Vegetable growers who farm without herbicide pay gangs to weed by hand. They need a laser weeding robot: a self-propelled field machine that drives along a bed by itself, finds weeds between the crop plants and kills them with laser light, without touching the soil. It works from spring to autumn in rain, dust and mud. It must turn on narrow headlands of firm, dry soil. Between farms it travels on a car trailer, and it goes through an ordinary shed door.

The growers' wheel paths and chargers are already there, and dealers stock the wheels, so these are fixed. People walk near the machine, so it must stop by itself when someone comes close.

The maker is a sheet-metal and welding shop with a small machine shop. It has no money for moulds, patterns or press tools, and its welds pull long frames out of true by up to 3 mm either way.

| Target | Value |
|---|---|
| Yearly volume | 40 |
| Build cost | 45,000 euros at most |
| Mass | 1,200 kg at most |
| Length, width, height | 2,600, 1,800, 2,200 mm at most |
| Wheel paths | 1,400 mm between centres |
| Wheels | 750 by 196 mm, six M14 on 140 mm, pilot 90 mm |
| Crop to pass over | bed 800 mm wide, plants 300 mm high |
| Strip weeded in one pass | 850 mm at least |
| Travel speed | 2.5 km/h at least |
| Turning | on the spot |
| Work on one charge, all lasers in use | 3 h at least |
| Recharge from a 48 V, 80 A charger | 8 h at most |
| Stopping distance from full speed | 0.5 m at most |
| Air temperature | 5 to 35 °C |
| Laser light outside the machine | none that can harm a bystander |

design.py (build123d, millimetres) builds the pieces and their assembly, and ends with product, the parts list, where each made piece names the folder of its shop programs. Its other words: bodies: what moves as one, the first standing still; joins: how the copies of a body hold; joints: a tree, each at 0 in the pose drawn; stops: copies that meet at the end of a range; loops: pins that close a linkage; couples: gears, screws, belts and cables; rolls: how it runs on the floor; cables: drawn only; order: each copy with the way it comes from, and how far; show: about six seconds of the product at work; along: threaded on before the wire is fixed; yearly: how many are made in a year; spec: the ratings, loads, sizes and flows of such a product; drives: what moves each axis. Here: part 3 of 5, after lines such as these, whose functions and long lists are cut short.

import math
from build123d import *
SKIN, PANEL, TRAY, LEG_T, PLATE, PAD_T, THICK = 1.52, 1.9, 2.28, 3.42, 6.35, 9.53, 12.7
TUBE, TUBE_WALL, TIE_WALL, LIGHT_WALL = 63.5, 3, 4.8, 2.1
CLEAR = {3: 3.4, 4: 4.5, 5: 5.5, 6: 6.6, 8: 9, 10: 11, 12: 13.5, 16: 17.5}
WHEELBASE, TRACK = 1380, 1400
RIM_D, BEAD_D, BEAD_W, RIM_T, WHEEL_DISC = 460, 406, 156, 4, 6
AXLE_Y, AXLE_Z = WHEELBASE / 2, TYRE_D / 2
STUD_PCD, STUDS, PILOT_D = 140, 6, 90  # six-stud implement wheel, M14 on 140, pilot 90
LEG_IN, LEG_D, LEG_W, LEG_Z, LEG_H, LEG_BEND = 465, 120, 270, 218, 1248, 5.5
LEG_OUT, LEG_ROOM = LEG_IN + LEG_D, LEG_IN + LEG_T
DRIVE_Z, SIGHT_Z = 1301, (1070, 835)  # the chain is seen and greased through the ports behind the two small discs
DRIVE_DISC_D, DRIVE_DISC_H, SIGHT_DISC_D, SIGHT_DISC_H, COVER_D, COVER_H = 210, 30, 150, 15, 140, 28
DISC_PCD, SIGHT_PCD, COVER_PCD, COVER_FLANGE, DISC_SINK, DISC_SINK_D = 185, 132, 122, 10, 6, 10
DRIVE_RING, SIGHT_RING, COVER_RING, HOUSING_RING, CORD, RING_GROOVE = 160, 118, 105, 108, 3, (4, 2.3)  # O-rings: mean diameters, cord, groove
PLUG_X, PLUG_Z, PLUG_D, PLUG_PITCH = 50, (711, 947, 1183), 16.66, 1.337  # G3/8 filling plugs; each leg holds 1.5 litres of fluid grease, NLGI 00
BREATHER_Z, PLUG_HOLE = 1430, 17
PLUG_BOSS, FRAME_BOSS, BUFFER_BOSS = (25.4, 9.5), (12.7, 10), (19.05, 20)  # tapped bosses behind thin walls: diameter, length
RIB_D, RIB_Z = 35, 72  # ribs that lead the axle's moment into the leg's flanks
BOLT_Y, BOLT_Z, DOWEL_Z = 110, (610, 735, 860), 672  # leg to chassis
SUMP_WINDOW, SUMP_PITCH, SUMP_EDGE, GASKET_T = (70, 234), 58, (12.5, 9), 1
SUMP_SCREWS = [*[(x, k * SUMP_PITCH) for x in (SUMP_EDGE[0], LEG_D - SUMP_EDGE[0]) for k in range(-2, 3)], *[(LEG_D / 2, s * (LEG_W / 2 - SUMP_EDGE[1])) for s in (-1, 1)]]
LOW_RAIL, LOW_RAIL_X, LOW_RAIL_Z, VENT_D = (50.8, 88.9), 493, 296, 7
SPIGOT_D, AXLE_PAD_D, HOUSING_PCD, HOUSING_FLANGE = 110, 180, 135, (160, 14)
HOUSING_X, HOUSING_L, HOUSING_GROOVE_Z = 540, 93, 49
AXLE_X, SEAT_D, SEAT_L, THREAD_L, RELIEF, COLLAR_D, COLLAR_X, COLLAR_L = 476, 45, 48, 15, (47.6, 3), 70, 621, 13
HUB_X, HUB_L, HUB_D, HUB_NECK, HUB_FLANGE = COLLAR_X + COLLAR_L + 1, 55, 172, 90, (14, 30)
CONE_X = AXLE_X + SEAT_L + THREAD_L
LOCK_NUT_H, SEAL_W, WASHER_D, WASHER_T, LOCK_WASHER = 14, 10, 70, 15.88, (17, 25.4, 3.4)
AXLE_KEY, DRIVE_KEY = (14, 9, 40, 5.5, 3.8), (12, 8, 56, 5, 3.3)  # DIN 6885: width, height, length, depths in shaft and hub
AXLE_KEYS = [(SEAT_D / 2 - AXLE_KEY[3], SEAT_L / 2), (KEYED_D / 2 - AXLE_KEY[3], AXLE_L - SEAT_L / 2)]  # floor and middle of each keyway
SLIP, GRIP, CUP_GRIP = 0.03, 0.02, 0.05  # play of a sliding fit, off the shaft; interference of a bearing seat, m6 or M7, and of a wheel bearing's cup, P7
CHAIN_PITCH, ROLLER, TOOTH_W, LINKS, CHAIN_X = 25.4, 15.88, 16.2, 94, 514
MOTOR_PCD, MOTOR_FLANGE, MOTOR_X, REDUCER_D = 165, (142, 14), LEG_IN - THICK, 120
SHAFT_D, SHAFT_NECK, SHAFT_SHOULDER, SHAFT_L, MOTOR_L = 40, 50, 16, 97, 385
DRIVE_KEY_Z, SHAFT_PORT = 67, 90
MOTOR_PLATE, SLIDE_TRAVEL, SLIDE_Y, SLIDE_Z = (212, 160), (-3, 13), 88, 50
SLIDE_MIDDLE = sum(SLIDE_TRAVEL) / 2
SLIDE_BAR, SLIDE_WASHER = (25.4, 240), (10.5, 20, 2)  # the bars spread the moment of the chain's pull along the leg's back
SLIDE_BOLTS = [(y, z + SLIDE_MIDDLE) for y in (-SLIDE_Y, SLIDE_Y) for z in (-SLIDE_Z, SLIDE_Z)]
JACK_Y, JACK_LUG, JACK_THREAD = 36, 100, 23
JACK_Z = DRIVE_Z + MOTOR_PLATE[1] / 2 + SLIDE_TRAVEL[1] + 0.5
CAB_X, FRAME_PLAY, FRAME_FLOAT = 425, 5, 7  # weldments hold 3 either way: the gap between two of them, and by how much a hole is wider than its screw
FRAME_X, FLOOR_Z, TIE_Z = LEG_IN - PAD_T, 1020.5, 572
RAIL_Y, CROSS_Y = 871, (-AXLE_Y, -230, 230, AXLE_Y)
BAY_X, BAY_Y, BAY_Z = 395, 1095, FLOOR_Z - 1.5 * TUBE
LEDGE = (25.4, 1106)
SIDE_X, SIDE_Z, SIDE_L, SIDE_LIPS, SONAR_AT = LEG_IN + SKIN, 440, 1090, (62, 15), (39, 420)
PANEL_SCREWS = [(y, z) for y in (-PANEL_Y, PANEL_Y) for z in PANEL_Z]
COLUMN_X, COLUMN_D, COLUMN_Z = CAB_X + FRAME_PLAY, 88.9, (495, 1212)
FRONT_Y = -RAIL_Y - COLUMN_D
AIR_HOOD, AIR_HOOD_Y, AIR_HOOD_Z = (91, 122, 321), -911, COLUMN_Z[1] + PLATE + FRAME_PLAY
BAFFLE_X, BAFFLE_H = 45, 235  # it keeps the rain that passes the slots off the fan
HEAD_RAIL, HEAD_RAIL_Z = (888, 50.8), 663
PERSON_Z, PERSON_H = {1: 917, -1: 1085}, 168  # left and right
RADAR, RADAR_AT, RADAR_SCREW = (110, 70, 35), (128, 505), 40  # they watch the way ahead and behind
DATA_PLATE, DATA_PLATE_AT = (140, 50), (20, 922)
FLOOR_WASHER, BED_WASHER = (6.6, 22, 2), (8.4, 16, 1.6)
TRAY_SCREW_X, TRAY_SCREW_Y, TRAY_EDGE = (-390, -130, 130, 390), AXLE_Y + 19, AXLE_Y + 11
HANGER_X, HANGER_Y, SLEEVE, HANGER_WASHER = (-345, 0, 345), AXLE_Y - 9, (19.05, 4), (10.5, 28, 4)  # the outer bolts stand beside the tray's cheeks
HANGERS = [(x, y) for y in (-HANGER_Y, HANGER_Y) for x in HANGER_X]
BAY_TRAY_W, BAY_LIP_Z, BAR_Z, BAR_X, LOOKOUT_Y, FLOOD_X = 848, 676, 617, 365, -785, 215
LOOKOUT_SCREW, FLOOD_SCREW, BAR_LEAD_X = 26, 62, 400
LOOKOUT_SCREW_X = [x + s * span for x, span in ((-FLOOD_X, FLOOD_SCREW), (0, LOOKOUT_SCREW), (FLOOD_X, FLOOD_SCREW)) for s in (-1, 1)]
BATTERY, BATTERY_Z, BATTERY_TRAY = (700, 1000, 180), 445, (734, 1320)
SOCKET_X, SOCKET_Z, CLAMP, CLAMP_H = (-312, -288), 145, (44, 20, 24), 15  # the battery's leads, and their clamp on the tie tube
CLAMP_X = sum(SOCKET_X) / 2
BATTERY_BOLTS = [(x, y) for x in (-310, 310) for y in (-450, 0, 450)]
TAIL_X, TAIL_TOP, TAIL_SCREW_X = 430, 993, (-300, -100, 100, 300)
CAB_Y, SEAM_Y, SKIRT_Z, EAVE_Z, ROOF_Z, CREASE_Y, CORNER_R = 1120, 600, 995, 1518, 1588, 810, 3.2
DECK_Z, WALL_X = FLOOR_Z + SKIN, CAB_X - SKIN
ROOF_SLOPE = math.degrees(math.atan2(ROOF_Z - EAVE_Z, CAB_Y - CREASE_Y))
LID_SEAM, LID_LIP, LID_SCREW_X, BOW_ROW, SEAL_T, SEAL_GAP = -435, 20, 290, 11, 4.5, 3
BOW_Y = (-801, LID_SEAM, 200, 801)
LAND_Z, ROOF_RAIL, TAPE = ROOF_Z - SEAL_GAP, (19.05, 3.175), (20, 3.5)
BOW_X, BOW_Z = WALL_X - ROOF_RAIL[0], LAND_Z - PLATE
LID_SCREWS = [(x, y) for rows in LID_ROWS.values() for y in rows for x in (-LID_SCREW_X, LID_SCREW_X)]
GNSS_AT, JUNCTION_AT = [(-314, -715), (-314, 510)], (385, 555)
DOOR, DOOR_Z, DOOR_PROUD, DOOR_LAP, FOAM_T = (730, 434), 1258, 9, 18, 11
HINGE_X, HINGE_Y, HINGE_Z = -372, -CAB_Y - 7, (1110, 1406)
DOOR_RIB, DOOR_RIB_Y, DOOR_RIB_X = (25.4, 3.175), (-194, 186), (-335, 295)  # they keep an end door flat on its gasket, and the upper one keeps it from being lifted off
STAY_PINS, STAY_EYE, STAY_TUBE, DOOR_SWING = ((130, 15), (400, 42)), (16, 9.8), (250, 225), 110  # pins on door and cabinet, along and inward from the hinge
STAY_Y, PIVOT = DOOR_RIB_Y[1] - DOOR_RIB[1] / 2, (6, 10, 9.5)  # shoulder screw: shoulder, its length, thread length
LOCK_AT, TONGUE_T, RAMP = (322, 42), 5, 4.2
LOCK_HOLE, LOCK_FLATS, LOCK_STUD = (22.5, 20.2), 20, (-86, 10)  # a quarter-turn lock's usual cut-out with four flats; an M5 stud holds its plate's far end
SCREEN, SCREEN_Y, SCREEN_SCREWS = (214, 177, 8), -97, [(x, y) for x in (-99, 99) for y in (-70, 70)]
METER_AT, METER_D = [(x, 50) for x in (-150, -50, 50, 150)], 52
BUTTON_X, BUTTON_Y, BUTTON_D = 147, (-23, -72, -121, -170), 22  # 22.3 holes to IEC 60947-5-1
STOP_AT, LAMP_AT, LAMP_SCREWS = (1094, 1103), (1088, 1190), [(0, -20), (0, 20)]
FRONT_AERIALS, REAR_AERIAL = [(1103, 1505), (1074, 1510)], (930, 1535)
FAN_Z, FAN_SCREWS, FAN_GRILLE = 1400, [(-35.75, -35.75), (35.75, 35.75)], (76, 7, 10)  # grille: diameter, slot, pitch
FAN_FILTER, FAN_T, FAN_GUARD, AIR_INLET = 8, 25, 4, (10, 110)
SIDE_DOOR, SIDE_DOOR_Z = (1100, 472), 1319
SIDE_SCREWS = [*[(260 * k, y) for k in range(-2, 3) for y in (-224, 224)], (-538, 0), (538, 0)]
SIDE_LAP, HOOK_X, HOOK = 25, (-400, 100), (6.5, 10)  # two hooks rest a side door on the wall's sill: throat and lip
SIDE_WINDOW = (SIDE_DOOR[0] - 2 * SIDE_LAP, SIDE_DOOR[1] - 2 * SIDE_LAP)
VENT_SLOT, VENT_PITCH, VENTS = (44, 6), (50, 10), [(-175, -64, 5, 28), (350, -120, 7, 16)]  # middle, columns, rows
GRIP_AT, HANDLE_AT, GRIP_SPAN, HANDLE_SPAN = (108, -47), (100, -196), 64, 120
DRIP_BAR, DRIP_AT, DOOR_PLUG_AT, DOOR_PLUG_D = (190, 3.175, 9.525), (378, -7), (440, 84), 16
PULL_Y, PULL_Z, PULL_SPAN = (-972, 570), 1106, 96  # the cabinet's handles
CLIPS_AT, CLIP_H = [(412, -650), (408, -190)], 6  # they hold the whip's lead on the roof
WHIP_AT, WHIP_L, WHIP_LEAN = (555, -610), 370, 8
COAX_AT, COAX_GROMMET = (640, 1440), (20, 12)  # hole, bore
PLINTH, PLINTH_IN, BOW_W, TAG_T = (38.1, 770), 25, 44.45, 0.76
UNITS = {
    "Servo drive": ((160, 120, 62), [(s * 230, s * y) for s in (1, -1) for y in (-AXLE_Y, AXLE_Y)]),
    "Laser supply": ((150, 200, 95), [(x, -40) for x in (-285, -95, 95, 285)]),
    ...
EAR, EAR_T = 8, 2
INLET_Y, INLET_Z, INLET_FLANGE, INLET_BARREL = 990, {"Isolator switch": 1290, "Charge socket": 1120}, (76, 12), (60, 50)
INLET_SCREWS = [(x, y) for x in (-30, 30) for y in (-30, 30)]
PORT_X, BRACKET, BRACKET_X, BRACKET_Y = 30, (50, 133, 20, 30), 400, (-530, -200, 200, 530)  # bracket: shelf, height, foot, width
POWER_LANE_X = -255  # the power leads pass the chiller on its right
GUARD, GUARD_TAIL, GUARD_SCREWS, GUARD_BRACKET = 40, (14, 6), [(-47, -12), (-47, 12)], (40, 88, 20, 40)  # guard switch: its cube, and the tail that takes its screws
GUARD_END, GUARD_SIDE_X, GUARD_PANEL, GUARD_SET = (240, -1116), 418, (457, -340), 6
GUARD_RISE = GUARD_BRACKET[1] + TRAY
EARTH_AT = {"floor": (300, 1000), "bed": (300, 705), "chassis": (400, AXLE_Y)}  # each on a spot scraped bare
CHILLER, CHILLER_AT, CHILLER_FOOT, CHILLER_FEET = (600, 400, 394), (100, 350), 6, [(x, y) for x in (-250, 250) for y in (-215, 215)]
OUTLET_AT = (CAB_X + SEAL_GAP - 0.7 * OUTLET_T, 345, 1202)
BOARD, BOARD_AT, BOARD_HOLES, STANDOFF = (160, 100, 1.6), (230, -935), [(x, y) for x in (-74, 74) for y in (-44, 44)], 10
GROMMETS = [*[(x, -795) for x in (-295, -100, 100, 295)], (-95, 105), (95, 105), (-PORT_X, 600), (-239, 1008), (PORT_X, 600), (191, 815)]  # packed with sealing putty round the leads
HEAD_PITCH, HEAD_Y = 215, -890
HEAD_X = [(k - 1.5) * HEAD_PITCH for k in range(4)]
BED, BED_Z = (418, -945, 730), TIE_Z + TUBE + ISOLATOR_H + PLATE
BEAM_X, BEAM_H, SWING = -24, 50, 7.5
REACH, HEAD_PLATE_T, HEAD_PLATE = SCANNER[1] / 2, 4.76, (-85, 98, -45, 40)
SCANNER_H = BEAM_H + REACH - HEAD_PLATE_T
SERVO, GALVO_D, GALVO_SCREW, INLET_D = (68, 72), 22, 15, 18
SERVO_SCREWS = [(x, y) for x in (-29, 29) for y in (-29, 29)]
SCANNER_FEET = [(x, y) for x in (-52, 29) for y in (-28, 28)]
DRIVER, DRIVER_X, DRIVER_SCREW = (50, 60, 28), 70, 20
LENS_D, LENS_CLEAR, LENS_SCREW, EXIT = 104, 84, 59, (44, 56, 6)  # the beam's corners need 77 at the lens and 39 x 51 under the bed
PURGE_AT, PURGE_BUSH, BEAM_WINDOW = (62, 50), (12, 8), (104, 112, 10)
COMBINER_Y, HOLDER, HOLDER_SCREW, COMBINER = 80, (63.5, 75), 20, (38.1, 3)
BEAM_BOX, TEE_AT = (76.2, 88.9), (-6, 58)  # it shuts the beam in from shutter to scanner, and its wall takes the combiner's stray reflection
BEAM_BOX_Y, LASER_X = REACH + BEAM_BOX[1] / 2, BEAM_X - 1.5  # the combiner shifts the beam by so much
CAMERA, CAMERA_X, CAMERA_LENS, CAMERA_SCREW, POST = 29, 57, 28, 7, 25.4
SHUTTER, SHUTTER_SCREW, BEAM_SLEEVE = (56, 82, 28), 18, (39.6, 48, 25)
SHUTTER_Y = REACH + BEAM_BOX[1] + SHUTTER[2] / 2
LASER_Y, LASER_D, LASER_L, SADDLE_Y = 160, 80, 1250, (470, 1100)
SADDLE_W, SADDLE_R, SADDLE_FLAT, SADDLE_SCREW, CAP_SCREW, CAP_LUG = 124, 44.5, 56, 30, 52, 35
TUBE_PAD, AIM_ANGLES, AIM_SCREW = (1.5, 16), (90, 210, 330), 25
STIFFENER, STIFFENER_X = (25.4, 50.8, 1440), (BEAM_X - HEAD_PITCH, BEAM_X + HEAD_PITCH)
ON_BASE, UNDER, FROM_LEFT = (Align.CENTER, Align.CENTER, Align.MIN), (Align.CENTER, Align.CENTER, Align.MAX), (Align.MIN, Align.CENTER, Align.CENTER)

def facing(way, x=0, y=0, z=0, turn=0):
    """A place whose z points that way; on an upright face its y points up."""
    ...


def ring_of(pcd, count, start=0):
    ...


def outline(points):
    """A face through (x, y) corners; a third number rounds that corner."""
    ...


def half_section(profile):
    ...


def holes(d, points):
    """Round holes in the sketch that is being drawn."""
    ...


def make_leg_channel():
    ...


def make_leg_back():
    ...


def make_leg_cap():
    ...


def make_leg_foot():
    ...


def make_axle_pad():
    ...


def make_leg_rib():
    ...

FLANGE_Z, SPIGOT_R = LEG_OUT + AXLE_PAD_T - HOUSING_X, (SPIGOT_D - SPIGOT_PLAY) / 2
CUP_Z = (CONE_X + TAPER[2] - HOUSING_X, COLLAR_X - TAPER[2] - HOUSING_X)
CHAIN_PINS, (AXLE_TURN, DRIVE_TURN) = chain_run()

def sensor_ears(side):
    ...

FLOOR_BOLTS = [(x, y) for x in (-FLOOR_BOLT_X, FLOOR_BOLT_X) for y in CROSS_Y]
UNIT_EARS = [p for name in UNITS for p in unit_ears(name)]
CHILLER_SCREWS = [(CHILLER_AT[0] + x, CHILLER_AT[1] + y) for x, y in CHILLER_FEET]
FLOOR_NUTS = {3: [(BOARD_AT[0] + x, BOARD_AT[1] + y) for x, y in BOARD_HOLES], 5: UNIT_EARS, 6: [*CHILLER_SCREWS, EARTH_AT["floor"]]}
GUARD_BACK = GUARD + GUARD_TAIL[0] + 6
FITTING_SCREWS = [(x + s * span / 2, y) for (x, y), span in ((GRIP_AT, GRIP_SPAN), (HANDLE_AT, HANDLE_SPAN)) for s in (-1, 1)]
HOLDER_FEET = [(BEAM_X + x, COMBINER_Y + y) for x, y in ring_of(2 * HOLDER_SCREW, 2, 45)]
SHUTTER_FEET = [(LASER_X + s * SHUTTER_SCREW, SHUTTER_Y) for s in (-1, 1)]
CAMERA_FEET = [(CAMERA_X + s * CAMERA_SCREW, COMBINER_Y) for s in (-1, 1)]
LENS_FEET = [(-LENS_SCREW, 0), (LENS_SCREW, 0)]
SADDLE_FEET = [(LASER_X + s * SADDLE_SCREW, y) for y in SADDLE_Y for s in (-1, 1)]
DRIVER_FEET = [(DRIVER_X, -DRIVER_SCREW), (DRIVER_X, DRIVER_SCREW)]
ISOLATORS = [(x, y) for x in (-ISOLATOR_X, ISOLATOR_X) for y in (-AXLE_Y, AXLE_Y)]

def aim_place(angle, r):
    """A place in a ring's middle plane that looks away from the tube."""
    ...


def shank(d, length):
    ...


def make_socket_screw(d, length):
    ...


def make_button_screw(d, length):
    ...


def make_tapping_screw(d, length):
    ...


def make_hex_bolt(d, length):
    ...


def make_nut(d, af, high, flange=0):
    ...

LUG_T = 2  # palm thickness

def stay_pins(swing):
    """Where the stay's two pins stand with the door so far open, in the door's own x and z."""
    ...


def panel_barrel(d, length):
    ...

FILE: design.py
def make_stop_button():
    with BuildPart() as stop:
        revolve(panel_barrel(BUTTON_D, 48), Axis.Z)
        revolve(Plane.XZ * outline([(0, 0), (15, 0), (15, 11), (9, 11), (9, 18), (24, 18, 2), (24, 38, 12), (0, 38)]), Axis.Z)
    return stop.part


def make_meter():
    with BuildPart() as meter:
        revolve(panel_barrel(METER_D, 40), Axis.Z)
        with BuildSketch():
            RectangleRounded(66, 66, 3)
        extrude(amount=9)
        with Locations((0, 8, 9)):
            Box(52, 30, 3, mode=Mode.SUBTRACT)
    return meter.part


def make_touchscreen():
    wide, high, thick = SCREEN
    with BuildPart() as screen:
        with BuildSketch():
            RectangleRounded(wide, high, 5)
        extrude(amount=thick)
        chamfer(screen.edges().group_by(Axis.Z)[-1], 1.5)
        Box(wide - 34, high - 27, 38, align=UNDER)
        with Locations((0, 6, thick)):
            Box(wide - 37, high - 49, 4, mode=Mode.SUBTRACT)
        with Locations(*SCREEN_SCREWS):
            Hole(4 / 2, 6)
    return screen.part


def make_screen_glass():
    with BuildPart() as glass:
        Box(SCREEN[0] - 40, SCREEN[1] - 52, 1.5, align=ON_BASE)
    return glass.part


LOCK_DEPTH = DOOR_PROUD + SKIN


def make_lock_body():
    with BuildPart() as body:
        with BuildSketch():
            with Locations((0, -43)):
                SlotOverall(118, 30, rotation=90)
        extrude(amount=4)
        with BuildSketch():
            Circle(BUTTON_D / 2)
            Rectangle(LOCK_FLATS, LOCK_FLATS, mode=Mode.INTERSECT)
        extrude(amount=0.1 - LOCK_DEPTH)
        with Locations((0, LOCK_STUD[0])):
            Cylinder(5 / 2, LOCK_STUD[1], align=UNDER)
        Hole(14.1 / 2)
    return body.part


def make_lock_handle():
    with BuildPart() as handle:
        with BuildSketch(Plane.XY.offset(4.1)):
            with Locations((0, -43)):
                SlotOverall(108, 15, rotation=90)
        extrude(amount=9)
        chamfer(handle.edges().group_by(Axis.Z)[-1], 2)
        revolve(half_section([(0, 5), (7, 5), (7, -LOCK_DEPTH), (0, -LOCK_DEPTH)]), Axis.Z)
        Box(8, 8, LOCK_DEPTH + TONGUE_T - 0.2, align=UNDER)
        with Locations((0, 0, -LOCK_DEPTH - TONGUE_T)):
            Hole(6 / 2, 13)
    return handle.part


def make_lock_tongue():
    with BuildPart() as tongue:
        with BuildSketch():
            add(outline([(-11, -10, 6), (40, -10, 6), (40, 10, 6), (-11, 10, 6)]))
            Rectangle(8.2, 8.2, mode=Mode.SUBTRACT)  # 8 mm square of a quarter-turn lock
        extrude(amount=TONGUE_T)
        for side in (-1, 1):  # ramps that draw the door on to its gasket
            extrude(Plane.YZ.offset(12) * outline([(3 * side, 0), (10 * side, 0), (10 * side, RAMP)]), 30, (1, 0, 0), mode=Mode.SUBTRACT)
        extrude(Plane.XZ * outline([(32, 0), (40, 0), (40, RAMP)]), 10, both=True, mode=Mode.SUBTRACT)
    return tongue.part


def make_door_grip():
    with BuildPart() as grip:
        with BuildSketch():
            Ellipse(55, 26)
        extrude(amount=12)
        with BuildSketch(Plane.XY.offset(12)):
            SlotOverall(52, 24)
        extrude(amount=-9, mode=Mode.SUBTRACT)
        with Locations((-GRIP_SPAN / 2, 0), (GRIP_SPAN / 2, 0)):
            Hole(5 / 2, 8)
    return grip.part


def make_bow_handle(span):
    half = span / 2 + 7
    with BuildPart() as handle:
        extrude(Plane.XZ * outline([(-half, 0), (14 - half, 0), (14 - half, 22, 4), (half - 14, 22, 4), (half - 14, 0), (half, 0), (half, 32, 12), (-half, 32, 12)]), 6, both=True)
        with Locations((-span / 2, 0), (span / 2, 0)):
            Hole(5 / 2, 8)
    return handle.part


def make_door_plug():
    r = DOOR_PLUG_D / 2
    with BuildPart() as plug:
        revolve(half_section([(0, 0), (r - 1, 0), (r - 1, -9), (r - 0.4, -9), (r + 0.4, -PANEL), (r - 0.05, -PANEL), (r - 0.05, 0), (r + 2, 0),
                              (r + 2, 1.6, 0.8), (0, 1.6)]), Axis.Z)
        with PolarLocations(r, 6):
            Box(4, 2, 9, align=UNDER, mode=Mode.SUBTRACT)
    return plug.part


def make_lead_clip():
    with BuildPart() as clip:
        with BuildSketch():
            RectangleRounded(20, 20, 3)
        extrude(amount=2)
        extrude(Plane.XZ * outline([(-5.5, 0), (5.5, 0), (5.5, CLIP_H + 5.5, 5), (-5.5, CLIP_H + 5.5, 5)]), 5, both=True)
        with Locations(facing("+Y", z=CLIP_H)):
            Hole(7.2 / 2)
        with Locations((0, 0, CLIP_H)):
            Box(5, 10, 6, align=ON_BASE, mode=Mode.SUBTRACT)
    return clip.part


LAMP_OUT, LAMP_POLE = 52, 225


def make_lamp_pole():
    with BuildPart() as pole:
        with BuildLine(Plane.ZY):
            FilletPolyline((0, 0), (LAMP_OUT, 0), (LAMP_OUT, LAMP_POLE), radius=25)
        with BuildSketch():
            Circle(10)
        sweep()
        with BuildSketch():
            RectangleRounded(30, 60, 8)
        extrude(amount=9)
        with Locations(facing("+Y", 0, LAMP_POLE, LAMP_OUT)):
            Cylinder(22, 20, align=UNDER)
        with Locations(*LAMP_SCREWS):
            Hole(5 / 2, 8)
    return pole.part


def make_lamp_lens():
    with BuildPart() as lens:
        revolve(Plane.XZ * outline([(0, 0), (22, 0), (22, 115, 8), (0, 115)]), Axis.Z)
    return lens.part


def make_aerial():
    with BuildPart() as aerial:
        revolve(shank(8, 12), Axis.Z)
        revolve(half_section([(0, 0), (8, 0), (8, 20, 2), (0, 20)]), Axis.Z)
        with Locations(facing("+Y", z=12)):
            Cone(6, 4, 105, align=ON_BASE)
    return aerial.part


def make_puck(d, high):
    with BuildPart() as puck:
        revolve(shank(16, 14), Axis.Z)
        revolve(Plane.XZ * outline([(0, 0), (d / 2, 0), (d / 2, 6), (d / 2 - 3, 6), (d / 2 - 5, high, 9), (0, high)]), Axis.Z)
    return puck.part


WHIP_BALL = 84


def make_whip():
    with BuildPart() as whip:
        revolve(half_section([(0, 0), (24, 0), (24, 6), (7, 12), (6, WHIP_BALL), (0, WHIP_BALL)]), Axis.Z)
        with Locations(Location((0, 0, WHIP_BALL), (WHIP_LEAN, 0, 0))):
            Sphere(19)
            Cone(7, 5, 120, align=ON_BASE)
            Cone(4, 2.5, WHIP_L, align=ON_BASE)
    return whip.part


def make_ground_sensor():
    with BuildPart() as sensor:
        revolve(shank(16, 14), Axis.Z)
        revolve(half_section([(0, 0), (21, 0, 2), (21, 60), (26, 64), (26, 88, 2), (0, 88)]), Axis.Z)
    return sensor.part


def make_person_sensor():
    with BuildPart() as sensor:
        with BuildSketch():
            RectangleRounded(30, PERSON_H + 4 * EAR, 5)
            holes(CLEAR[6], [(0, -PERSON_H / 2 - EAR), (0, PERSON_H / 2 + EAR)])
        extrude(amount=3)
        with BuildSketch():
            RectangleRounded(76, PERSON_H, 12)
        extrude(amount=30)
        fillet(sensor.edges().group_by(Axis.Z)[-1], 8)
        with Locations((-14, 0, 30)):
            Box(20, PERSON_H - 30, 4, mode=Mode.SUBTRACT)
    return sensor.part


def make_sensor_window():
    with BuildPart() as window:
        Box(20, PERSON_H - 30, 3, align=ON_BASE)
    return window.part


def make_light_bar():
    with BuildPart() as bar:
        with BuildSketch(Plane.YZ):
            with Locations((0, 19)):
                RectangleRounded(32, 28, 9)
        extrude(amount=BAY_TRAY_W / 2 - 10, both=True)
        with Locations((-BAR_X, 0), (BAR_X, 0)):
            Box(34, 40, 38, align=ON_BASE)  # clamps
            Hole(6 / 2, 10)
    return bar.part


def make_flood_lamp():
    with BuildPart() as lamp:
        with BuildSketch():
            RectangleRounded(140, 60, 8)
        extrude(amount=46)
        with Locations((0, 0, 46)), GridLocations(12, 0, 10, 1):
            Box(6, 60, 28, mode=Mode.SUBTRACT)
        Box(96, 40, 6, mode=Mode.SUBTRACT)
        with Locations((-FLOOD_SCREW, 0), (FLOOD_SCREW, 0)):
            Hole(5 / 2, 10)
    return lamp.part


def make_wide_camera():
    with BuildPart() as camera:
        with BuildSketch():
            RectangleRounded(66, 46, 4)
        extrude(amount=52)
        Cylinder(16, 28, align=UNDER)  # C-mount lens
        with Locations((-LOOKOUT_SCREW, 0), (LOOKOUT_SCREW, 0)):
            Hole(5 / 2, 10)
    return camera.part


# ---------------------------------------------------------------- Optics, bought

def make_laser_tube():
    r = LASER_D / 2
    with BuildPart() as tube:
        revolve(Plane.XZ * outline([(0, 0), (20, 0, 3), (20, 60, 8), (r, 75, 12), (r, LASER_L - 75, 12), (20, LASER_L - 60, 8), (20, LASER_L, 3), (0, LASER_L)]), Axis.Z)
        with Locations(*[facing("+Y", 0, r - 1, z) for z in (110, LASER_L - 110)]):
            Cylinder(5, 22, align=ON_BASE)  # water nipples
        with Locations(*[facing("+Y", 0, r - 1, z) for z in (160, LASER_L - 160)]):
            Cylinder(7, 14, align=ON_BASE)  # electrodes
    return tube.part


def make_mirror_servo():
    side, high = SERVO
    with BuildPart() as servo:
        with BuildSketch():
            RectangleRounded(side, side, 3)
        extrude(amount=-high)
        chamfer(servo.edges().group_by(Axis.Z)[0], 1)
        Cylinder(GALVO_D / 2, 4, align=ON_BASE)
        Hole(6.1 / 2, 40)
        with Locations(*[facing("-Z", x, y, -high) for x, y in SERVO_SCREWS]):
            CounterBoreHole(CLEAR[4] / 2, 7.5 / 2, 4)
    return servo.part


def make_galvanometer():
    with BuildPart() as galvo:
        revolve(half_section([(0, 8), (GALVO_D / 2 - SLIP, 8, 0.5), (GALVO_D / 2 - SLIP, 0), (11.5, 0), (11.5, -44), (17, -44), (17, -58, 2), (0, -58)]), Axis.Z)
        with BuildSketch():
            RectangleRounded(40, 28, 5)
            holes(CLEAR[3], [(-GALVO_SCREW, 0), (GALVO_SCREW, 0)])
        extrude(amount=-4)
        Hole(6.1 / 2, 40)
    return galvo.part


def make_mirror():
    """A mirror on its motor's shaft; it looks toward +y."""
    with BuildPart() as mirror:
        revolve(half_section([(0, -39.9), (3, -39.9), (3, 14), (4.5, 14), (4.5, REACH - 11), (0, REACH - 11)]), Axis.Z)
        with BuildSketch(Plane.XZ):
            with Locations((0, REACH)):
                RectangleRounded(20, 26, 6)
        extrude(amount=2)
    return mirror.part


def make_mirror_driver():
    with BuildPart() as driver:
        with BuildSketch():
            RectangleRounded(*DRIVER[:2], 3)
        extrude(amount=DRIVER[2])
        with Locations((0, -DRIVER_SCREW), (0, DRIVER_SCREW)):
            Hole(4 / 2, 7)
    return driver.part


def make_field_lens():
    """Mount and glass as one solid"""
    r, recess, clear = LENS_D / 2, LENS_D / 2 - 5.5, LENS_CLEAR / 2
    with BuildPart() as lens:
        revolve(half_section([(0, 6.5), (recess, 6.5), (recess, 0), (r, 0), (r, 22, 2), (clear, 22), (clear, 15), (0, 15)]), Axis.Z)
        with BuildSketch():
            SlotOverall(2 * LENS_SCREW + 14, 16)
            Circle(recess, mode=Mode.SUBTRACT)
            holes(CLEAR[4], LENS_FEET)
        extrude(amount=4)
    return lens.part


def make_combiner():
    with BuildPart() as glass:
        Cylinder(COMBINER[0] / 2, COMBINER[1], align=UNDER)
    return glass.part


def make_aiming_camera():
    with BuildPart() as camera:
        Box(38, CAMERA, CAMERA, align=ON_BASE)
        with Locations(facing("-X", -19, 0, CAMERA / 2)):
            Cylinder(CAMERA_LENS / 2, 27, align=ON_BASE)  # C-mount lens
        with Locations((-CAMERA_SCREW, 0), (CAMERA_SCREW, 0)):
            Hole(4 / 2, 10)
    return camera.part


def make_shutter():
    with BuildPart() as shutter:
        with BuildSketch(Plane.XZ):
            RectangleRounded(*SHUTTER[:2], 3, align=(Align.CENTER, Align.MIN))
            holes(14, [(0, BEAM_H)])
        extrude(amount=SHUTTER[2] / 2, both=True)
        with Locations((-SHUTTER_SCREW, 0), (SHUTTER_SCREW, 0)):
            Hole(4 / 2, 11)
    return shutter.part


# ---------------------------------------------------------------- Places

def each(frames, *places):
    return [frame * place for frame in frames for place in places]


def spots(points, z=0, way="+Z"):
    return [facing(way, x, y, z) for x, y in points]


def outward(x, z, y=0, turn=0):
    return facing("+X", x, y, z, turn)


def inward(x, z, y=0):
    return facing("-X", x, y, z)


def flank(side, x, y, z, turn=0):
    """A place on the left (1) or right (-1) side that looks outward."""
    return facing("+X" if side > 0 else "-X", side * x, y, z, turn)


HALVES = [Rot(0, 0, 0), Rot(0, 0, 180)]
CORNERS = ["front left", "rear left", "rear right", "front right"]
LEGS = each(HALVES, Pos(0, -AXLE_Y), Pos(0, AXLE_Y))
AXLES = each(LEGS, outward(0, AXLE_Z, turn=AXLE_TURN))
HOUSINGS = each(LEGS, outward(HOUSING_X, AXLE_Z))
COVERS = each(LEGS, inward(LEG_IN, AXLE_Z))
DRIVE_DISCS = each(LEGS, outward(LEG_OUT, DRIVE_Z))
MOTORS = each(LEGS, outward(MOTOR_X, DRIVE_Z))
SHAFTS = each(MOTORS, Rot(0, 0, DRIVE_TURN))
SIGHTS = each(LEGS, *[outward(0, z) for z in SIGHT_Z])
TAPERS = each(HOUSINGS, facing("-Z", z=CUP_Z[0]), facing("+Z", z=CUP_Z[1]))
END_WASHERS = each(AXLES, Pos(0, 0, HUB_X + HUB_L))
PLUGS = [facing(way, LEG_IN + PLUG_X, y, z) for way, y in (("-Y", -LEG_W / 2), ("+Y", LEG_W / 2)) for z in PLUG_Z]
BREATHER = inward(LEG_IN, BREATHER_Z)
SLIDE_SEATS = each(LEGS, *[inward(MOTOR_X, DRIVE_Z + z, y) for y, z in SLIDE_BOLTS])
SUMPS = each(LEGS, Pos(LEG_IN, 0, LEG_Z - PAD_T - GASKET_T - LEG_T))
RAIL_Z, COLUMN_Y, LID_TOP, HEAD_TOP = FLOOR_Z - TUBE / 2, -RAIL_Y - COLUMN_D / 2, ROOF_Z + SKIN, BEAM_H + REACH
PERSONS = [flank(side, COLUMN_X + TUBE, COLUMN_Y, z) for side, z in PERSON_Z.items()]
RADARS = each(HALVES, facing("-Y", RADAR_AT[0], -BATTERY_TRAY[1] / 2, RADAR_AT[1]))
SONARS = spots([(s * (SIDE_X - SONAR_AT[0]), SONAR_AT[1]) for s in (1, -1)], SIDE_Z, "-Z")
DOORS = each(HALVES, facing("-Y", 0, -CAB_Y - DOOR_PROUD, DOOR_Z))
LOCKS = each(DOORS, Pos(*LOCK_AT))
HINGES = each(HALVES, *[Pos(HINGE_X, HINGE_Y, z) for z in HINGE_Z])
SIDE_DOORS = each(HALVES, outward(CAB_X + SEAL_GAP, SIDE_DOOR_Z))
STAY_ROD_PIN, STAY_TUBE_PIN = [pin + Vector(0, STAY_Y) for pin in stay_pins(0)]
STAYS = each(DOORS, Plane(STAY_TUBE_PIN, STAY_ROD_PIN - STAY_TUBE_PIN, (0, -1, 0)).location * Pos(0, 0, (PIVOT[1] - STAY_EYE[1]) / 2))

FLOOR_GUARDS = each(HALVES, Pos(*GUARD_END, DECK_Z + GUARD_RISE) * Rot(0, 0, -90))
DOOR_GUARDS = FLOOR_GUARDS + [Pos(0, LID_SEAM) * half * facing("-Z", GUARD_SIDE_X, 0, BOW_Z - GUARD_RISE) for half in HALVES]
PANEL_GUARDS = each(HALVES, facing("-Z", *GUARD_PANEL, FLOOR_Z - 2 * TUBE))
GUARDS = DOOR_GUARDS + PANEL_GUARDS
BUTTONS = [each(DOORS[:1], Pos(-BUTTON_X, y), Pos(BUTTON_X, y)) for y in BUTTON_Y]
METERS = each(DOORS[:1], *spots(METER_AT))
STOPS = [flank(side, CAB_X, end * STOP_AT[0], STOP_AT[1]) for side, end in ((1, -1), (1, 1), (-1, 1), (-1, -1))]
LAMPS = [flank(side, CAB_X, end * LAMP_AT[0], LAMP_AT[1]) for side, end in ((1, 1), (-1, 1), (-1, -1))]
AERIALS = [*[flank(1, CAB_X, -y, z, turn) for (y, z), turn in zip(FRONT_AERIALS, (0, -110))], flank(-1, CAB_X, *REAR_AERIAL),
           flank(-1, CAB_X, -FRONT_AERIALS[1][0], FRONT_AERIALS[1][1], 170)]
FANS = [inward(WALL_X, FAN_Z, AIR_HOOD_Y), outward(-WALL_X, FAN_Z, AIR_HOOD_Y)]
INLETS = [flank(-1, CAB_X, INLET_Y, z) for z in INLET_Z.values()]
AIR_HOODS = [Pos(0, AIR_HOOD_Y) * half * Pos(CAB_X, 0, AIR_HOOD_Z) for half in HALVES]
PULLS = [flank(side, CAB_X, y, PULL_Z, 90) for side in (1, -1) for y in PULL_Y]
HEADS = [Pos(x, HEAD_Y, BED_Z) for x in HEAD_X]
SERVOS = each(HEADS, facing("-Z", BEAM_X, 0, HEAD_TOP))
GALVOS = each(HEADS, facing("+Y", 0, -REACH, BEAM_H))
HOLDERS = each(HEADS, Pos(BEAM_X, COMBINER_Y) * Rot(0, 0, 45) * facing("-Y", 0, -THICK / 2))
SADDLES = each(HEADS, *[facing("-Y", LASER_X, y, BEAM_H) for y in SADDLE_Y])
EARTHS = [Pos(*EARTH_AT[name], z) * Rot(0, 0, 90) for name, z in (("floor", DECK_Z), ("bed", BED_Z), ("chassis", TIE_Z + TUBE))]
BEHIND = facing("-Z", z=-SKIN)
MIRROR_TURN = Rot(0, 0, -135)

AT = {
    "Leg channel": each(LEGS, Pos(LEG_IN, 0, LEG_Z)),
    "Leg back": each(LEGS, outward(LEG_IN, LEG_Z)),
    "Leg cap": each(LEGS, Pos(LEG_IN, 0, LEG_Z + LEG_H)),
    "Leg foot": each(LEGS, Pos(LEG_IN, 0, LEG_Z - PAD_T)),
    "Axle pad": each(LEGS, outward(LEG_OUT, AXLE_Z)),
    "Leg rib": each(LEGS, *[Pos(LEG_OUT - LEG_T, 0, AXLE_Z + z - PLATE / 2) for z in (-RIB_Z, RIB_Z)]),
    "Disc backing": each(LEGS, inward(LEG_OUT - LEG_T, DRIVE_Z)),
    "Cover backing": each(LEGS, outward(LEG_ROOM, AXLE_Z)),
    "Plug boss": each(LEGS, *[plug * facing("-Z", z=-LEG_T) for plug in (*PLUGS, BREATHER)]),
    "Slide bar": each(LEGS, *[outward(LEG_ROOM, DRIVE_Z + SLIDE_MIDDLE, y) for y in (-SLIDE_Y, SLIDE_Y)]),
    "Jack lug": each(LEGS, Pos(LEG_IN - THICK / 2, 0, JACK_Z)),
    "Motor plate": each(LEGS, inward(LEG_IN, DRIVE_Z)),
    "Slide washer": SLIDE_SEATS,
    "Slide bolt": each(SLIDE_SEATS, Pos(0, 0, SLIDE_WASHER[2])),
    "Jack screw": each(LEGS, *[Pos(LEG_IN - THICK / 2, y, JACK_Z + THICK) for y in (-JACK_Y, JACK_Y)]),
    "Nut bar": each(LEGS, *[outward(LEG_ROOM, BOLT_Z[1], y) for y in (-BOLT_Y, BOLT_Y)]),
    "Low rail": each(HALVES, Pos(LOW_RAIL_X, 0, LOW_RAIL_Z)),
    "Sump plate": SUMPS,
    "Sump gasket": each(SUMPS, Pos(0, 0, LEG_T)),
    "Sump screw": each(SUMPS, *spots(SUMP_SCREWS, 0, "-Z")),
    "Oil plug": each(LEGS, *PLUGS),
    "Breather": each(LEGS, BREATHER),
    "Leg bolt": each(LEGS, *[inward(FRAME_X, z, y) for y in (-BOLT_Y, BOLT_Y) for z in BOLT_Z]),
    "Leg dowel": each(LEGS, inward(LEG_ROOM + THICK - 1, DOWEL_Z, BOLT_Y)),
    "Axle housing": HOUSINGS,
    "Housing O-ring": each(HOUSINGS, Pos(0, 0, HOUSING_GROOVE_Z + RING_GROOVE[0] / 2)),
    "Housing screw": each(HOUSINGS, *spots(ring_of(HOUSING_PCD, 6), FLANGE_Z + HOUSING_FLANGE[1])),
    "Taper bearing cup": TAPERS,
    "Taper bearing cone": TAPERS,
    "Axle seal": each(HOUSINGS, facing("-Z", z=HOUSING_L)),
    "Axle": each(AXLES, Pos(0, 0, AXLE_X)),
    "Bearing lock nut": each(AXLES, facing("-Z", z=CONE_X)),
    "Axle key": each(AXLES, *[outward(floor, AXLE_X + z) for floor, z in AXLE_KEYS]),
    "Axle sprocket": each(AXLES, Pos(0, 0, CHAIN_X)),
    "End washer": END_WASHERS,
    "Axle lock washer": each(END_WASHERS, Pos(0, 0, WASHER_T)),
    "Axle end bolt": each(END_WASHERS, Pos(0, 0, WASHER_T + LOCK_WASHER[2])),
    "Wheel hub": each(AXLES, Pos(0, 0, HUB_X)),
    "Wheel stud": each(AXLES, *spots(ring_of(STUD_PCD, STUDS), HUB_X + HUB_FLANGE[0], "-Z")),
    "Wheel nut": each(AXLES, *spots(ring_of(STUD_PCD, STUDS), HUB_X + HUB_FLANGE[1] + WHEEL_DISC)),
    "Rim": each(AXLES, Pos(0, 0, TRACK / 2)),
    "Tyre": [outward(leg_x * TRACK / 2, AXLE_Z, leg_y * AXLE_Y) for leg_x, leg_y in ((1, -1), (1, 1), (-1, 1), (-1, -1))],
    "Axle cover": COVERS,
    "Cover O-ring": each(COVERS, Pos(0, 0, RING_GROOVE[1] / 2)),
    "Cover screw": each(COVERS, *spots(ring_of(COVER_PCD, 4, 45), COVER_FLANGE)),
    "Inspection disc": each(SIGHTS, Pos(0, 0, LEG_OUT)),
    "Inspection O-ring": each(SIGHTS, Pos(0, 0, LEG_OUT + RING_GROOVE[1] / 2)),
    "Inspection screw": each(SIGHTS, *spots(ring_of(SIGHT_PCD, 4, 45), LEG_OUT + SIGHT_DISC_H - DISC_SINK)),
    "Reducer case": MOTORS,
    "Reducer shaft": SHAFTS,
    "Servo motor": MOTORS,
    "Motor brake": MOTORS,
    "Motor encoder": MOTORS,
    "Motor screw": each(MOTORS, *spots(ring_of(MOTOR_PCD, 4, 45), -MOTOR_FLANGE[1], "-Z")),
    "Drive key": each(SHAFTS, outward(SHAFT_D / 2 - DRIVE_KEY[3], DRIVE_KEY_Z)),
    "Drive sprocket": each(SHAFTS, Pos(0, 0, CHAIN_X - MOTOR_X)),
    "Motor collar": each(LEGS, *[inward(WALL_X, DRIVE_Z) * Rot(0, 0, turn) for turn in (0, 180)]),
    "Drive disc": DRIVE_DISCS,
    "Drive O-ring": each(DRIVE_DISCS, Pos(0, 0, RING_GROOVE[1] / 2)),
    "Disc screw": each(DRIVE_DISCS, *spots(ring_of(DISC_PCD, 6), DRIVE_DISC_H - DISC_SINK)),
    "Chain": each(LEGS, outward(CHAIN_X, 0)),

    "Side rail": each(HALVES, Pos(FRAME_X - TUBE / 2, 0, RAIL_Z)),
    "Cross tube": [Pos(0, y, RAIL_Z) for y in CROSS_Y],
    "Tie tube": each(HALVES, Pos(0, -AXLE_Y, TIE_Z + TUBE / 2)),
    "Tie sleeve": spots(HANGERS, TIE_Z),
    "Frame boss": [*spots(FLOOR_BOLTS, FLOOR_Z - FRAME_BOSS[1]), *[facing("+Y", x, BAY_Y - FRAME_BOSS[1], BAY_Z) for x in TAIL_SCREW_X],
                   *[flank(side, COLUMN_X + TUBE - FRAME_BOSS[1], COLUMN_Y, z) for side in PERSON_Z for z in sensor_ears(side)]],
    "Buffer boss": spots(ISOLATORS, TIE_Z + TUBE - BUFFER_BOSS[1]),
    "Bay rail": each(HALVES, Pos(BAY_X - TUBE / 2, 0, BAY_Z) * Rot(0, 0, 90)),
    "Front beam": each(HALVES[:1], Pos(0, TUBE / 2 - BAY_Y, BAY_Z)),
    "Rear beam": each(HALVES[1:], Pos(0, TUBE / 2 - BAY_Y, BAY_Z)),
    "Leg pad": each(HALVES, inward(LEG_IN, TIE_Z, -AXLE_Y), outward(FRAME_X, TIE_Z, AXLE_Y)),
    "Ledge": each(HALVES, Pos(FRAME_X + LEDGE[0] / 2, 0, RAIL_Z)),
    "Side panel": each(HALVES, Pos(SIDE_X, 0, SIDE_Z)),
    "Side panel screw": each(HALVES, *[outward(SIDE_X, z, y) for y, z in PANEL_SCREWS]),
    "Data plate": [outward(SIDE_X, DATA_PLATE_AT[1], DATA_PLATE_AT[0])],
    "Column": [Pos(COLUMN_X + TUBE / 2, COLUMN_Y, COLUMN_Z[0])],
    "Right column": [facing("+Z", -COLUMN_X - TUBE / 2, COLUMN_Y, COLUMN_Z[0], 180)],
    "Column plate": [Pos(0, AIR_HOOD_Y) * half * Pos(CAB_X + (AIR_HOOD[0] + FRAME_PLAY) / 2, 0, COLUMN_Z[1]) for half in HALVES],
    "Head rail": [facing("-Y", 0, FRONT_Y, HEAD_RAIL_Z)],
    "Head rail screw": [facing("-Y", x, FRONT_Y - THICK, HEAD_RAIL_Z) for x in HEAD_X],
    "Lip nut": [facing("+Y", x, FRONT_Y + TRAY, HEAD_RAIL_Z) for x in HEAD_X],
    "Bay tray": [Pos(0, FRONT_Y, TIE_Z - TRAY)],
    "Bay tray screw": spots([(x, -TRAY_SCREW_Y) for x in TRAY_SCREW_X], TIE_Z - TRAY, "-Z"),
    "Light bar": [facing("-Y", 0, FRONT_Y, BAR_Z)],
    "Light bar screw": [facing("+Y", x, FRONT_Y + TRAY, BAR_Z) for x in (-BAR_X, BAR_X)],
    "Wide camera": [Pos(0, LOOKOUT_Y, TIE_Z)],
    "Flood lamp": [Pos(x, LOOKOUT_Y, TIE_Z) for x in (-FLOOD_X, FLOOD_X)],
    "Lookout screw": spots([(x, LOOKOUT_Y) for x in LOOKOUT_SCREW_X], TIE_Z - TRAY, "-Z"),
    "Battery tray": [Pos(0, 0, BATTERY_Z)],
    "Tray cheek": each(HALVES, outward(BATTERY_TRAY[0] / 2, BATTERY_Z)),
    "Safety radar": RADARS,
    "Radar screw": each(RADARS, *spots([(-RADAR_SCREW, 0), (RADAR_SCREW, 0)], -TRAY, "-Z")),
    "Lead clamp": [Pos(CLAMP_X, AXLE_Y, TIE_Z + TUBE)],
    "Lead clamp screw": [Pos(CLAMP_X, AXLE_Y, TIE_Z + TUBE + CLAMP[2])],
    "Battery": [Pos(0, 0, BATTERY_Z + TRAY)],
    "Battery screw": spots(BATTERY_BOLTS, BATTERY_Z, "-Z"),
    "Hanger washer": spots(HANGERS, TIE_Z - TRAY, "-Z"),
    "Hanger bolt": spots(HANGERS, TIE_Z - TRAY - HANGER_WASHER[2], "-Z"),
    "Hanger nut": spots(HANGERS, TIE_Z + TUBE),
    "Tail cover": [Pos(0, BAY_Y + SKIN, TIE_Z)],
    "Tail floor": [Pos(0, BAY_Y + SKIN, TIE_Z - SKIN)],
    "Tail cover screw": [facing("+Y", x, BAY_Y + SKIN, BAY_Z) for x in TAIL_SCREW_X],
    "Tail floor screw": spots([(x, TRAY_SCREW_Y) for x in TRAY_SCREW_X], TIE_Z - SKIN, "-Z"),
    "Ground sensor": SONARS,
    "Ground sensor nut": each(SONARS, facing("-Z", z=-SKIN)),
    "Person sensor": PERSONS,
    "Sensor window": each(PERSONS, Pos(-14, 0, 28)),
    "Person sensor screw": each(PERSONS, *spots([(0, s * (PERSON_H / 2 + EAR)) for s in (-1, 1)], 3)),
    "Switch post": each(PANEL_GUARDS, Pos(GUARD_SCREWS[0][0], 0, -TUBE / 2)),
    "Guard switch": GUARDS,
    "Guard screw": each(GUARDS, *spots(GUARD_SCREWS, GUARD_TAIL[1])),

    "Floor": [Pos(0, 0, FLOOR_Z)],
    "Board nut": spots(FLOOR_NUTS[3], FLOOR_Z, "-Z"),
    "Unit nut": spots(FLOOR_NUTS[5], FLOOR_Z, "-Z"),
    "Chiller nut": spots(FLOOR_NUTS[6], FLOOR_Z, "-Z"),
    "Cable bracket": [*[Pos(BRACKET_X if y < 0 else POWER_LANE_X + BRACKET[0] / 2, y, DECK_Z) for y in BRACKET_Y], *each(HALVES[1:], *[Pos(BRACKET_X, y, DECK_Z) for y in BRACKET_Y])],
    "Switch bracket": each(DOOR_GUARDS, facing("+Z", -GUARD_BACK, 0, -GUARD_RISE, 180)),
    "Earth lug": EARTHS,
    "Earth screw": each(EARTHS, Pos(0, 0, LUG_T)),
    "Floor washer": spots(FLOOR_BOLTS, DECK_Z),
    "Floor screw": spots(FLOOR_BOLTS, DECK_Z + FLOOR_WASHER[2]),
    "Front shell": each(HALVES[:1], Pos(0, -CAB_Y, SKIRT_Z)),
    "Rear shell": each(HALVES[1:], Pos(0, -CAB_Y, SKIRT_Z)),
    "Side wall": [Pos(x, 0, FLOOR_Z) for x in (CAB_X, -WALL_X)],
    "Plinth": each(HALVES, Pos(0, PLINTH_IN - BAY_Y, RAIL_Z)),
    "Hood": each(HALVES, Pos(0, -CAB_Y, EAVE_Z) * Rot(ROOF_SLOPE, 0, 0)),
    "Air hood": AIR_HOODS,
    "Hood baffle": each(AIR_HOODS, outward(BAFFLE_X, AIR_HOOD[2] - SKIN)),
    "Roof rail": each(HALVES, Pos(BOW_X + ROOF_RAIL[0] / 2, 0, LAND_Z)),
    "Roof bow": [Pos(0, y, BOW_Z) for y in BOW_Y],
    "Roof seal": [Pos(0, 0, LAND_Z)],
    "Front lid": [Pos(0, 0, ROOF_Z)],
    "Main lid": [Pos(0, 0, ROOF_Z)],
    "Lid spacer": spots(LID_SCREWS, ROOF_Z - SEAL_GAP),
    "Lid screw": spots(LID_SCREWS, LID_TOP),
    "Tall filter mat": each(SIDE_DOORS, facing("-Z", *VENTS[0][:2])),
    "Wide filter mat": each(SIDE_DOORS[1:], facing("-Z", *VENTS[1][:2])),
    "Side gasket": each(SIDE_DOORS, Pos(0, 0, -SEAL_GAP)),
    "Door spacer": each(SIDE_DOORS, *spots(SIDE_SCREWS, -SEAL_GAP)),
    "Door hook": each(SIDE_DOORS, *[Pos(x - PLATE / 2, -SIDE_WINDOW[1] / 2) * Rot(0, 90, 0) for x in HOOK_X]),
    "Side door": SIDE_DOORS,
    "Side door screw": each(SIDE_DOORS, *spots(SIDE_SCREWS, PANEL)),
    "Clinch nut": each(SIDE_DOORS, *spots(SIDE_SCREWS, -SEAL_GAP - SKIN, "-Z")),
    "Door grip": each(SIDE_DOORS, Pos(*GRIP_AT, PANEL)),
    "Door handle": each(SIDE_DOORS, Pos(*HANDLE_AT, PANEL)),
    "Fitting screw": each(SIDE_DOORS, *spots(FITTING_SCREWS, 0, "-Z")),
    "Drip bar": each(SIDE_DOORS, Pos(*DRIP_AT, PANEL)),
    "Door plug": each(SIDE_DOORS, Pos(*DOOR_PLUG_AT, PANEL)),
    "Cabinet handle": PULLS,
    "Handle screw": each(PULLS, *spots([(-PULL_SPAN / 2, 0), (PULL_SPAN / 2, 0)], -SKIN, "-Z")),
    "Control door": DOORS[:1],
    "Rear door": DOORS[1:],
    "Door gasket": each(DOORS, BEHIND),
    "Door rib": each(DOORS, *[Pos(DOOR_RIB_X[0], y, -SKIN) for y in DOOR_RIB_Y]),
    "Door post": each(DOORS, facing("+Z", DOOR_RIB_X[1], DOOR_RIB_Y[0] + DOOR_RIB[1] / 2, -SKIN, 90)),
    "Stay lug": each(DOORS, Pos(STAY_TUBE_PIN) * Rot(0, -90, 0)),
    "Stay tube": STAYS,
    "Stay rod": STAYS,
    "Pivot screw": each(DOORS, facing("-Y", *STAY_ROD_PIN), facing("-Y", *STAY_TUBE_PIN)),
    "Pivot nut": each(DOORS, facing("+Y", *STAY_ROD_PIN) * Pos(0, 0, DOOR_RIB[1])),
    "Hinge pin": HINGES,
    "Hinge barrel": HINGES,
    "Lock body": LOCKS,
    "Lock handle": LOCKS,
    "Lock nut": each(LOCKS, BEHIND),
    "Lock stud nut": each(LOCKS, Pos(0, LOCK_STUD[0]) * BEHIND),
    "Lock tongue": each(LOCKS, facing("-Z", z=-LOCK_DEPTH)),
    "Tongue screw": each(LOCKS, facing("-Z", z=-LOCK_DEPTH - TONGUE_T)),
    "Touchscreen": [DOORS[0] * Pos(0, SCREEN_Y)],
    "Screen glass": [DOORS[0] * Pos(0, SCREEN_Y + 6, SCREEN[2] - 2)],
    "Screen screw": each([DOORS[0] * Pos(0, SCREEN_Y)], *spots(SCREEN_SCREWS, -SKIN, "-Z")),
    "Meter": METERS,
    "Meter nut": each(METERS, BEHIND),
    "Selector": BUTTONS[0][:1],
    "Key switch": BUTTONS[0][1:],
    "Green button": BUTTONS[1] + BUTTONS[3],
    "Red button": BUTTONS[2],
    "Button nut": each(sum(BUTTONS, []), BEHIND),
    "Stop button": STOPS,
    "Stop button nut": each(STOPS, BEHIND),
    "Lamp pole": LAMPS,
    "Lamp lens": each(LAMPS, facing("+Y", 0, LAMP_POLE, LAMP_OUT)),
    "Lamp screw": each(LAMPS, *spots(LAMP_SCREWS, -SKIN, "-Z")),
    "Aerial": AERIALS,
    "Aerial nut": each(AERIALS, BEHIND),
    "Satellite antenna": spots(GNSS_AT, LID_TOP),
    "Antenna junction": spots([JUNCTION_AT], LID_TOP),
    "Antenna nut": spots([*GNSS_AT, JUNCTION_AT], ROOF_Z, "-Z"),
    "Whip antenna": spots([WHIP_AT], LEG_Z + LEG_H + LEG_T),
    "Lead clip": spots(CLIPS_AT, LID_TOP),
    "Fan filter": FANS,
    "Fan": each(FANS, Pos(0, 0, FAN_FILTER)),
    "Fan guard": each(FANS, Pos(0, 0, FAN_FILTER + FAN_T)),
    "Fan screw": each(FANS, *spots(FAN_SCREWS, FAN_FILTER + FAN_T + FAN_GUARD)),
    "Grommet": spots(GROMMETS, FLOOR_Z),
    "Antenna grommet": [outward(WALL_X, COAX_AT[1], COAX_AT[0])],
    **{name: spots(places, DECK_Z) for name, (_, places) in UNITS.items()},
    "Unit screw": spots(UNIT_EARS, DECK_Z + EAR_T),
    **{name: [place] for name, place in zip(INLET_Z, INLETS)},
    "Inlet screw": each(INLETS, *spots(INLET_SCREWS, -SKIN, "-Z")),
    "Chiller": [Pos(*CHILLER_AT, DECK_Z)],
    "Chiller screw": spots(CHILLER_SCREWS, DECK_Z + CHILLER_FOOT),
    "Outlet seal": [facing("+X", *OUTLET_AT)],
    "Standoff": spots(FLOOR_NUTS[3], DECK_Z),
    "Interface board": spots([BOARD_AT], DECK_Z + STANDOFF),
    "Board screw": spots(FLOOR_NUTS[3], DECK_Z + STANDOFF + BOARD[2]),

    "Isolator": spots(ISOLATORS, TIE_Z + TUBE),
    "Bed washer": spots(ISOLATORS, BED_Z),
    "Isolator nut": spots(ISOLATORS, BED_Z + BED_WASHER[2]),
    "Optical bed": [Pos(0, 0, BED_Z - PLATE)],
    "Bed stiffener": [Pos(x, 0, BED_Z + STIFFENER[1] / 2) for x in STIFFENER_X],
    "Scanner body": HEADS,
    "Scanner screw": each(HEADS, *spots(SCANNER_FEET, -PLATE, "-Z")),
    "Head plate": each(HEADS, Pos(0, 0, SCANNER_H)),
    "Mirror servo": SERVOS,
    "First mirror": each(SERVOS, MIRROR_TURN),
    "Servo screw": each(SERVOS, *spots(SERVO_SCREWS, 4 - SERVO[1], "-Z")),
    "Galvanometer": GALVOS,
    "Second mirror": each(GALVOS, MIRROR_TURN),
    "Galvanometer screw": each(GALVOS, *spots([(-GALVO_SCREW, 0), (GALVO_SCREW, 0)], -4, "-Z")),
    "Mirror driver": each(HEADS, Pos(DRIVER_X, 0, HEAD_TOP)),
    "Driver screw": each(HEADS, *spots(DRIVER_FEET, SCANNER_H, "-Z")),
    "Hose bush": each(HEADS, Pos(*PURGE_AT, -PLATE)),
    "Field lens": each(HEADS, facing("-Z", z=-PLATE)),
    "Lens screw": each(HEADS, *spots(LENS_FEET, -PLATE - 4, "-Z")),
    "Combiner holder": HOLDERS,
    "Combiner": each(HOLDERS, Pos(0, BEAM_H, -THICK / 2)),
    "Beam box": each(HEADS, Pos(BEAM_X, BEAM_BOX_Y)),
    "Beam box lid": each(HEADS, Pos(0, 0, HOLDER[1])),
    "Box lid screw": each(HEADS, *spots(HOLDER_FEET, HOLDER[1] + HEAD_PLATE_T)),
    "Purge tee": each(HEADS, Pos(*TEE_AT, HOLDER[1] + HEAD_PLATE_T)),
    "Shutter": each(HEADS, Pos(LASER_X, SHUTTER_Y)),
    "Mount screw": each(HEADS, *spots(HOLDER_FEET + SHUTTER_FEET, -PLATE, "-Z")),
    "Camera post": each(HEADS, Pos(CAMERA_X, COMBINER_Y)),
    "Aiming camera": each(HEADS, Pos(CAMERA_X, COMBINER_Y, BEAM_H - CAMERA / 2)),
    "Camera screw": each(HEADS, *spots(CAMERA_FEET, -PLATE, "-Z")),
    "Laser tube": each(HEADS, facing("+Y", LASER_X, LASER_Y, BEAM_H)),
    "Beam sleeve": each(HEADS, facing("+Y", LASER_X, SHUTTER_Y + SHUTTER[2] / 2, BEAM_H)),
    "Tube saddle": SADDLES,
    "Tube pad": each(SADDLES, Pos(0, 0, -TUBE_PAD[1] / 2)),
    "Tube cap": SADDLES,
    "Saddle screw": each(HEADS, *spots(SADDLE_FEET, -PLATE, "-Z")),
    "Cap screw": each(SADDLES, facing("+Y", -CAP_SCREW, CAP_LUG), facing("+Y", CAP_SCREW, CAP_LUG)),
    "Aiming screw": each(SADDLES, *[aim_place(angle, LASER_D / 2 + 0.8 * TUBE_PAD[0] + AIM_SCREW) for angle in AIM_ANGLES]),
    "Aiming nut": each(SADDLES, *[aim_place(angle, SADDLE_FLAT) for angle in AIM_ANGLES]),
}

# Every screw, stud and plug goes in with medium thread locker, which also seals the holes that pass into legs and cabinet.
SCREWS = {
    "Sump screw": ("ISO4762", 6, 12), "Housing screw": ("ISO4762", 10, 25), "Axle end bolt": ("ISO4017", 16, 45),
    "Wheel stud": ("ISO4017", 14, 40), "Cover screw": ("ISO4762", 5, 20), "Inspection screw": ("ISO4762", 5, 16), "Motor screw": ("ISO4762", 10, 25),
    "Disc screw": ("ISO4762", 5, 35), "Head rail screw": ("ISO4762", 5, 20), "Bay tray screw": ("ISO7380", 5, 10), "Light bar screw": ("ISO7380", 6, 10),
    "Lookout screw": ("ISO7380", 5, 10), "Battery screw": ("ISO4762", 8, 16), "Hanger bolt": ("ISO4017", 10, 90), "Tail cover screw": ("ISO7380", 6, 12),
    "Tail floor screw": ("ISO7380", 5, 10), "Person sensor screw": ("ISO7380", 6, 12), "Floor screw": ("ISO7380", 6, 16), "Lid screw": ("ISO7380", 6, 12),
    "Side door screw": ("ISO7380", 5, 12), "Fitting screw": ("ISO7380", 5, 8), "Tongue screw": ("ISO7380", 6, 10), "Screen screw": ("ISO7380", 4, 6),
    "Lamp screw": ("ISO7380", 5, 8), "Fan screw": ("TAPPING", 4.2, 45), "Unit screw": ("ISO7380", 5, 8), "Chiller screw": ("ISO7380", 6, 16),
    "Board screw": ("ISO4762", 3, 6), "Scanner screw": ("ISO4762", 6, 16), "Servo screw": ("ISO4762", 4, 80),
    "Galvanometer screw": ("ISO4762", 3, 10), "Driver screw": ("ISO4762", 4, 10), "Lens screw": ("ISO4762", 4, 10), "Mount screw": ("ISO4762", 4, 16),
    "Camera screw": ("ISO4762", 4, 50), "Saddle screw": ("ISO4762", 4, 16), "Cap screw": ("ISO4762", 5, 45), "Earth screw": ("ISO7380", 6, 10),
    "Slide bolt": ("ISO4017", 10, 30), "Jack screw": ("ISO4762", 6, 35), "Side panel screw": ("ISO7380", 6, 12), "Radar screw": ("ISO7380", 5, 10),
    "Lead clamp screw": ("ISO7380", 5, 30), "Guard screw": ("ISO4762", 4, 12), "Box lid screw": ("ISO7380", 4, 12),
    "Inlet screw": ("ISO7380", 5, 8), "Handle screw": ("ISO7380", 5, 8),
}
PANEL_NUTS = {"Ground sensor nut": (16, 1, 22, 4), "Antenna nut": (16, 1, 22, 4), "Lock nut": (BUTTON_D, 1.5, 27, 5), "Button nut": (BUTTON_D, 1, 27, 5),
              "Stop button nut": (BUTTON_D, 1, 27, 5), "Meter nut": (METER_D, 1.5, 60, 6), "Aerial nut": (8, 1, 12, 3)}  # thread, pitch, across flats, height


def copies(name, piece):
    return [place * piece for place in AT[name]]


def screws(name):
    standard, d, length = SCREWS[name]
    make = {"ISO4762": make_socket_screw, "ISO7380": make_button_screw, "ISO4017": make_hex_bolt, "TAPPING": make_tapping_screw}[standard]
    return copies(name, make(d, length))


def panel_nuts(name):
    d, _, af, high = PANEL_NUTS[name]
    return copies(name, make_nut(d, af, high))


if __name__ == "__main__":
    assembly = Compound(children=[
        *copies("Leg channel", make_leg_channel()),  # Leg channel
        *copies("Leg back", make_leg_back()),  # Leg back
        *copies("Leg cap", make_leg_cap()),  # Leg cap
        *copies("Leg foot", make_leg_foot()),  # Leg foot
        *copies("Axle pad", make_axle_pad()),  # Axle pad
        *copies("Leg rib", make_leg_rib()),  # Leg rib
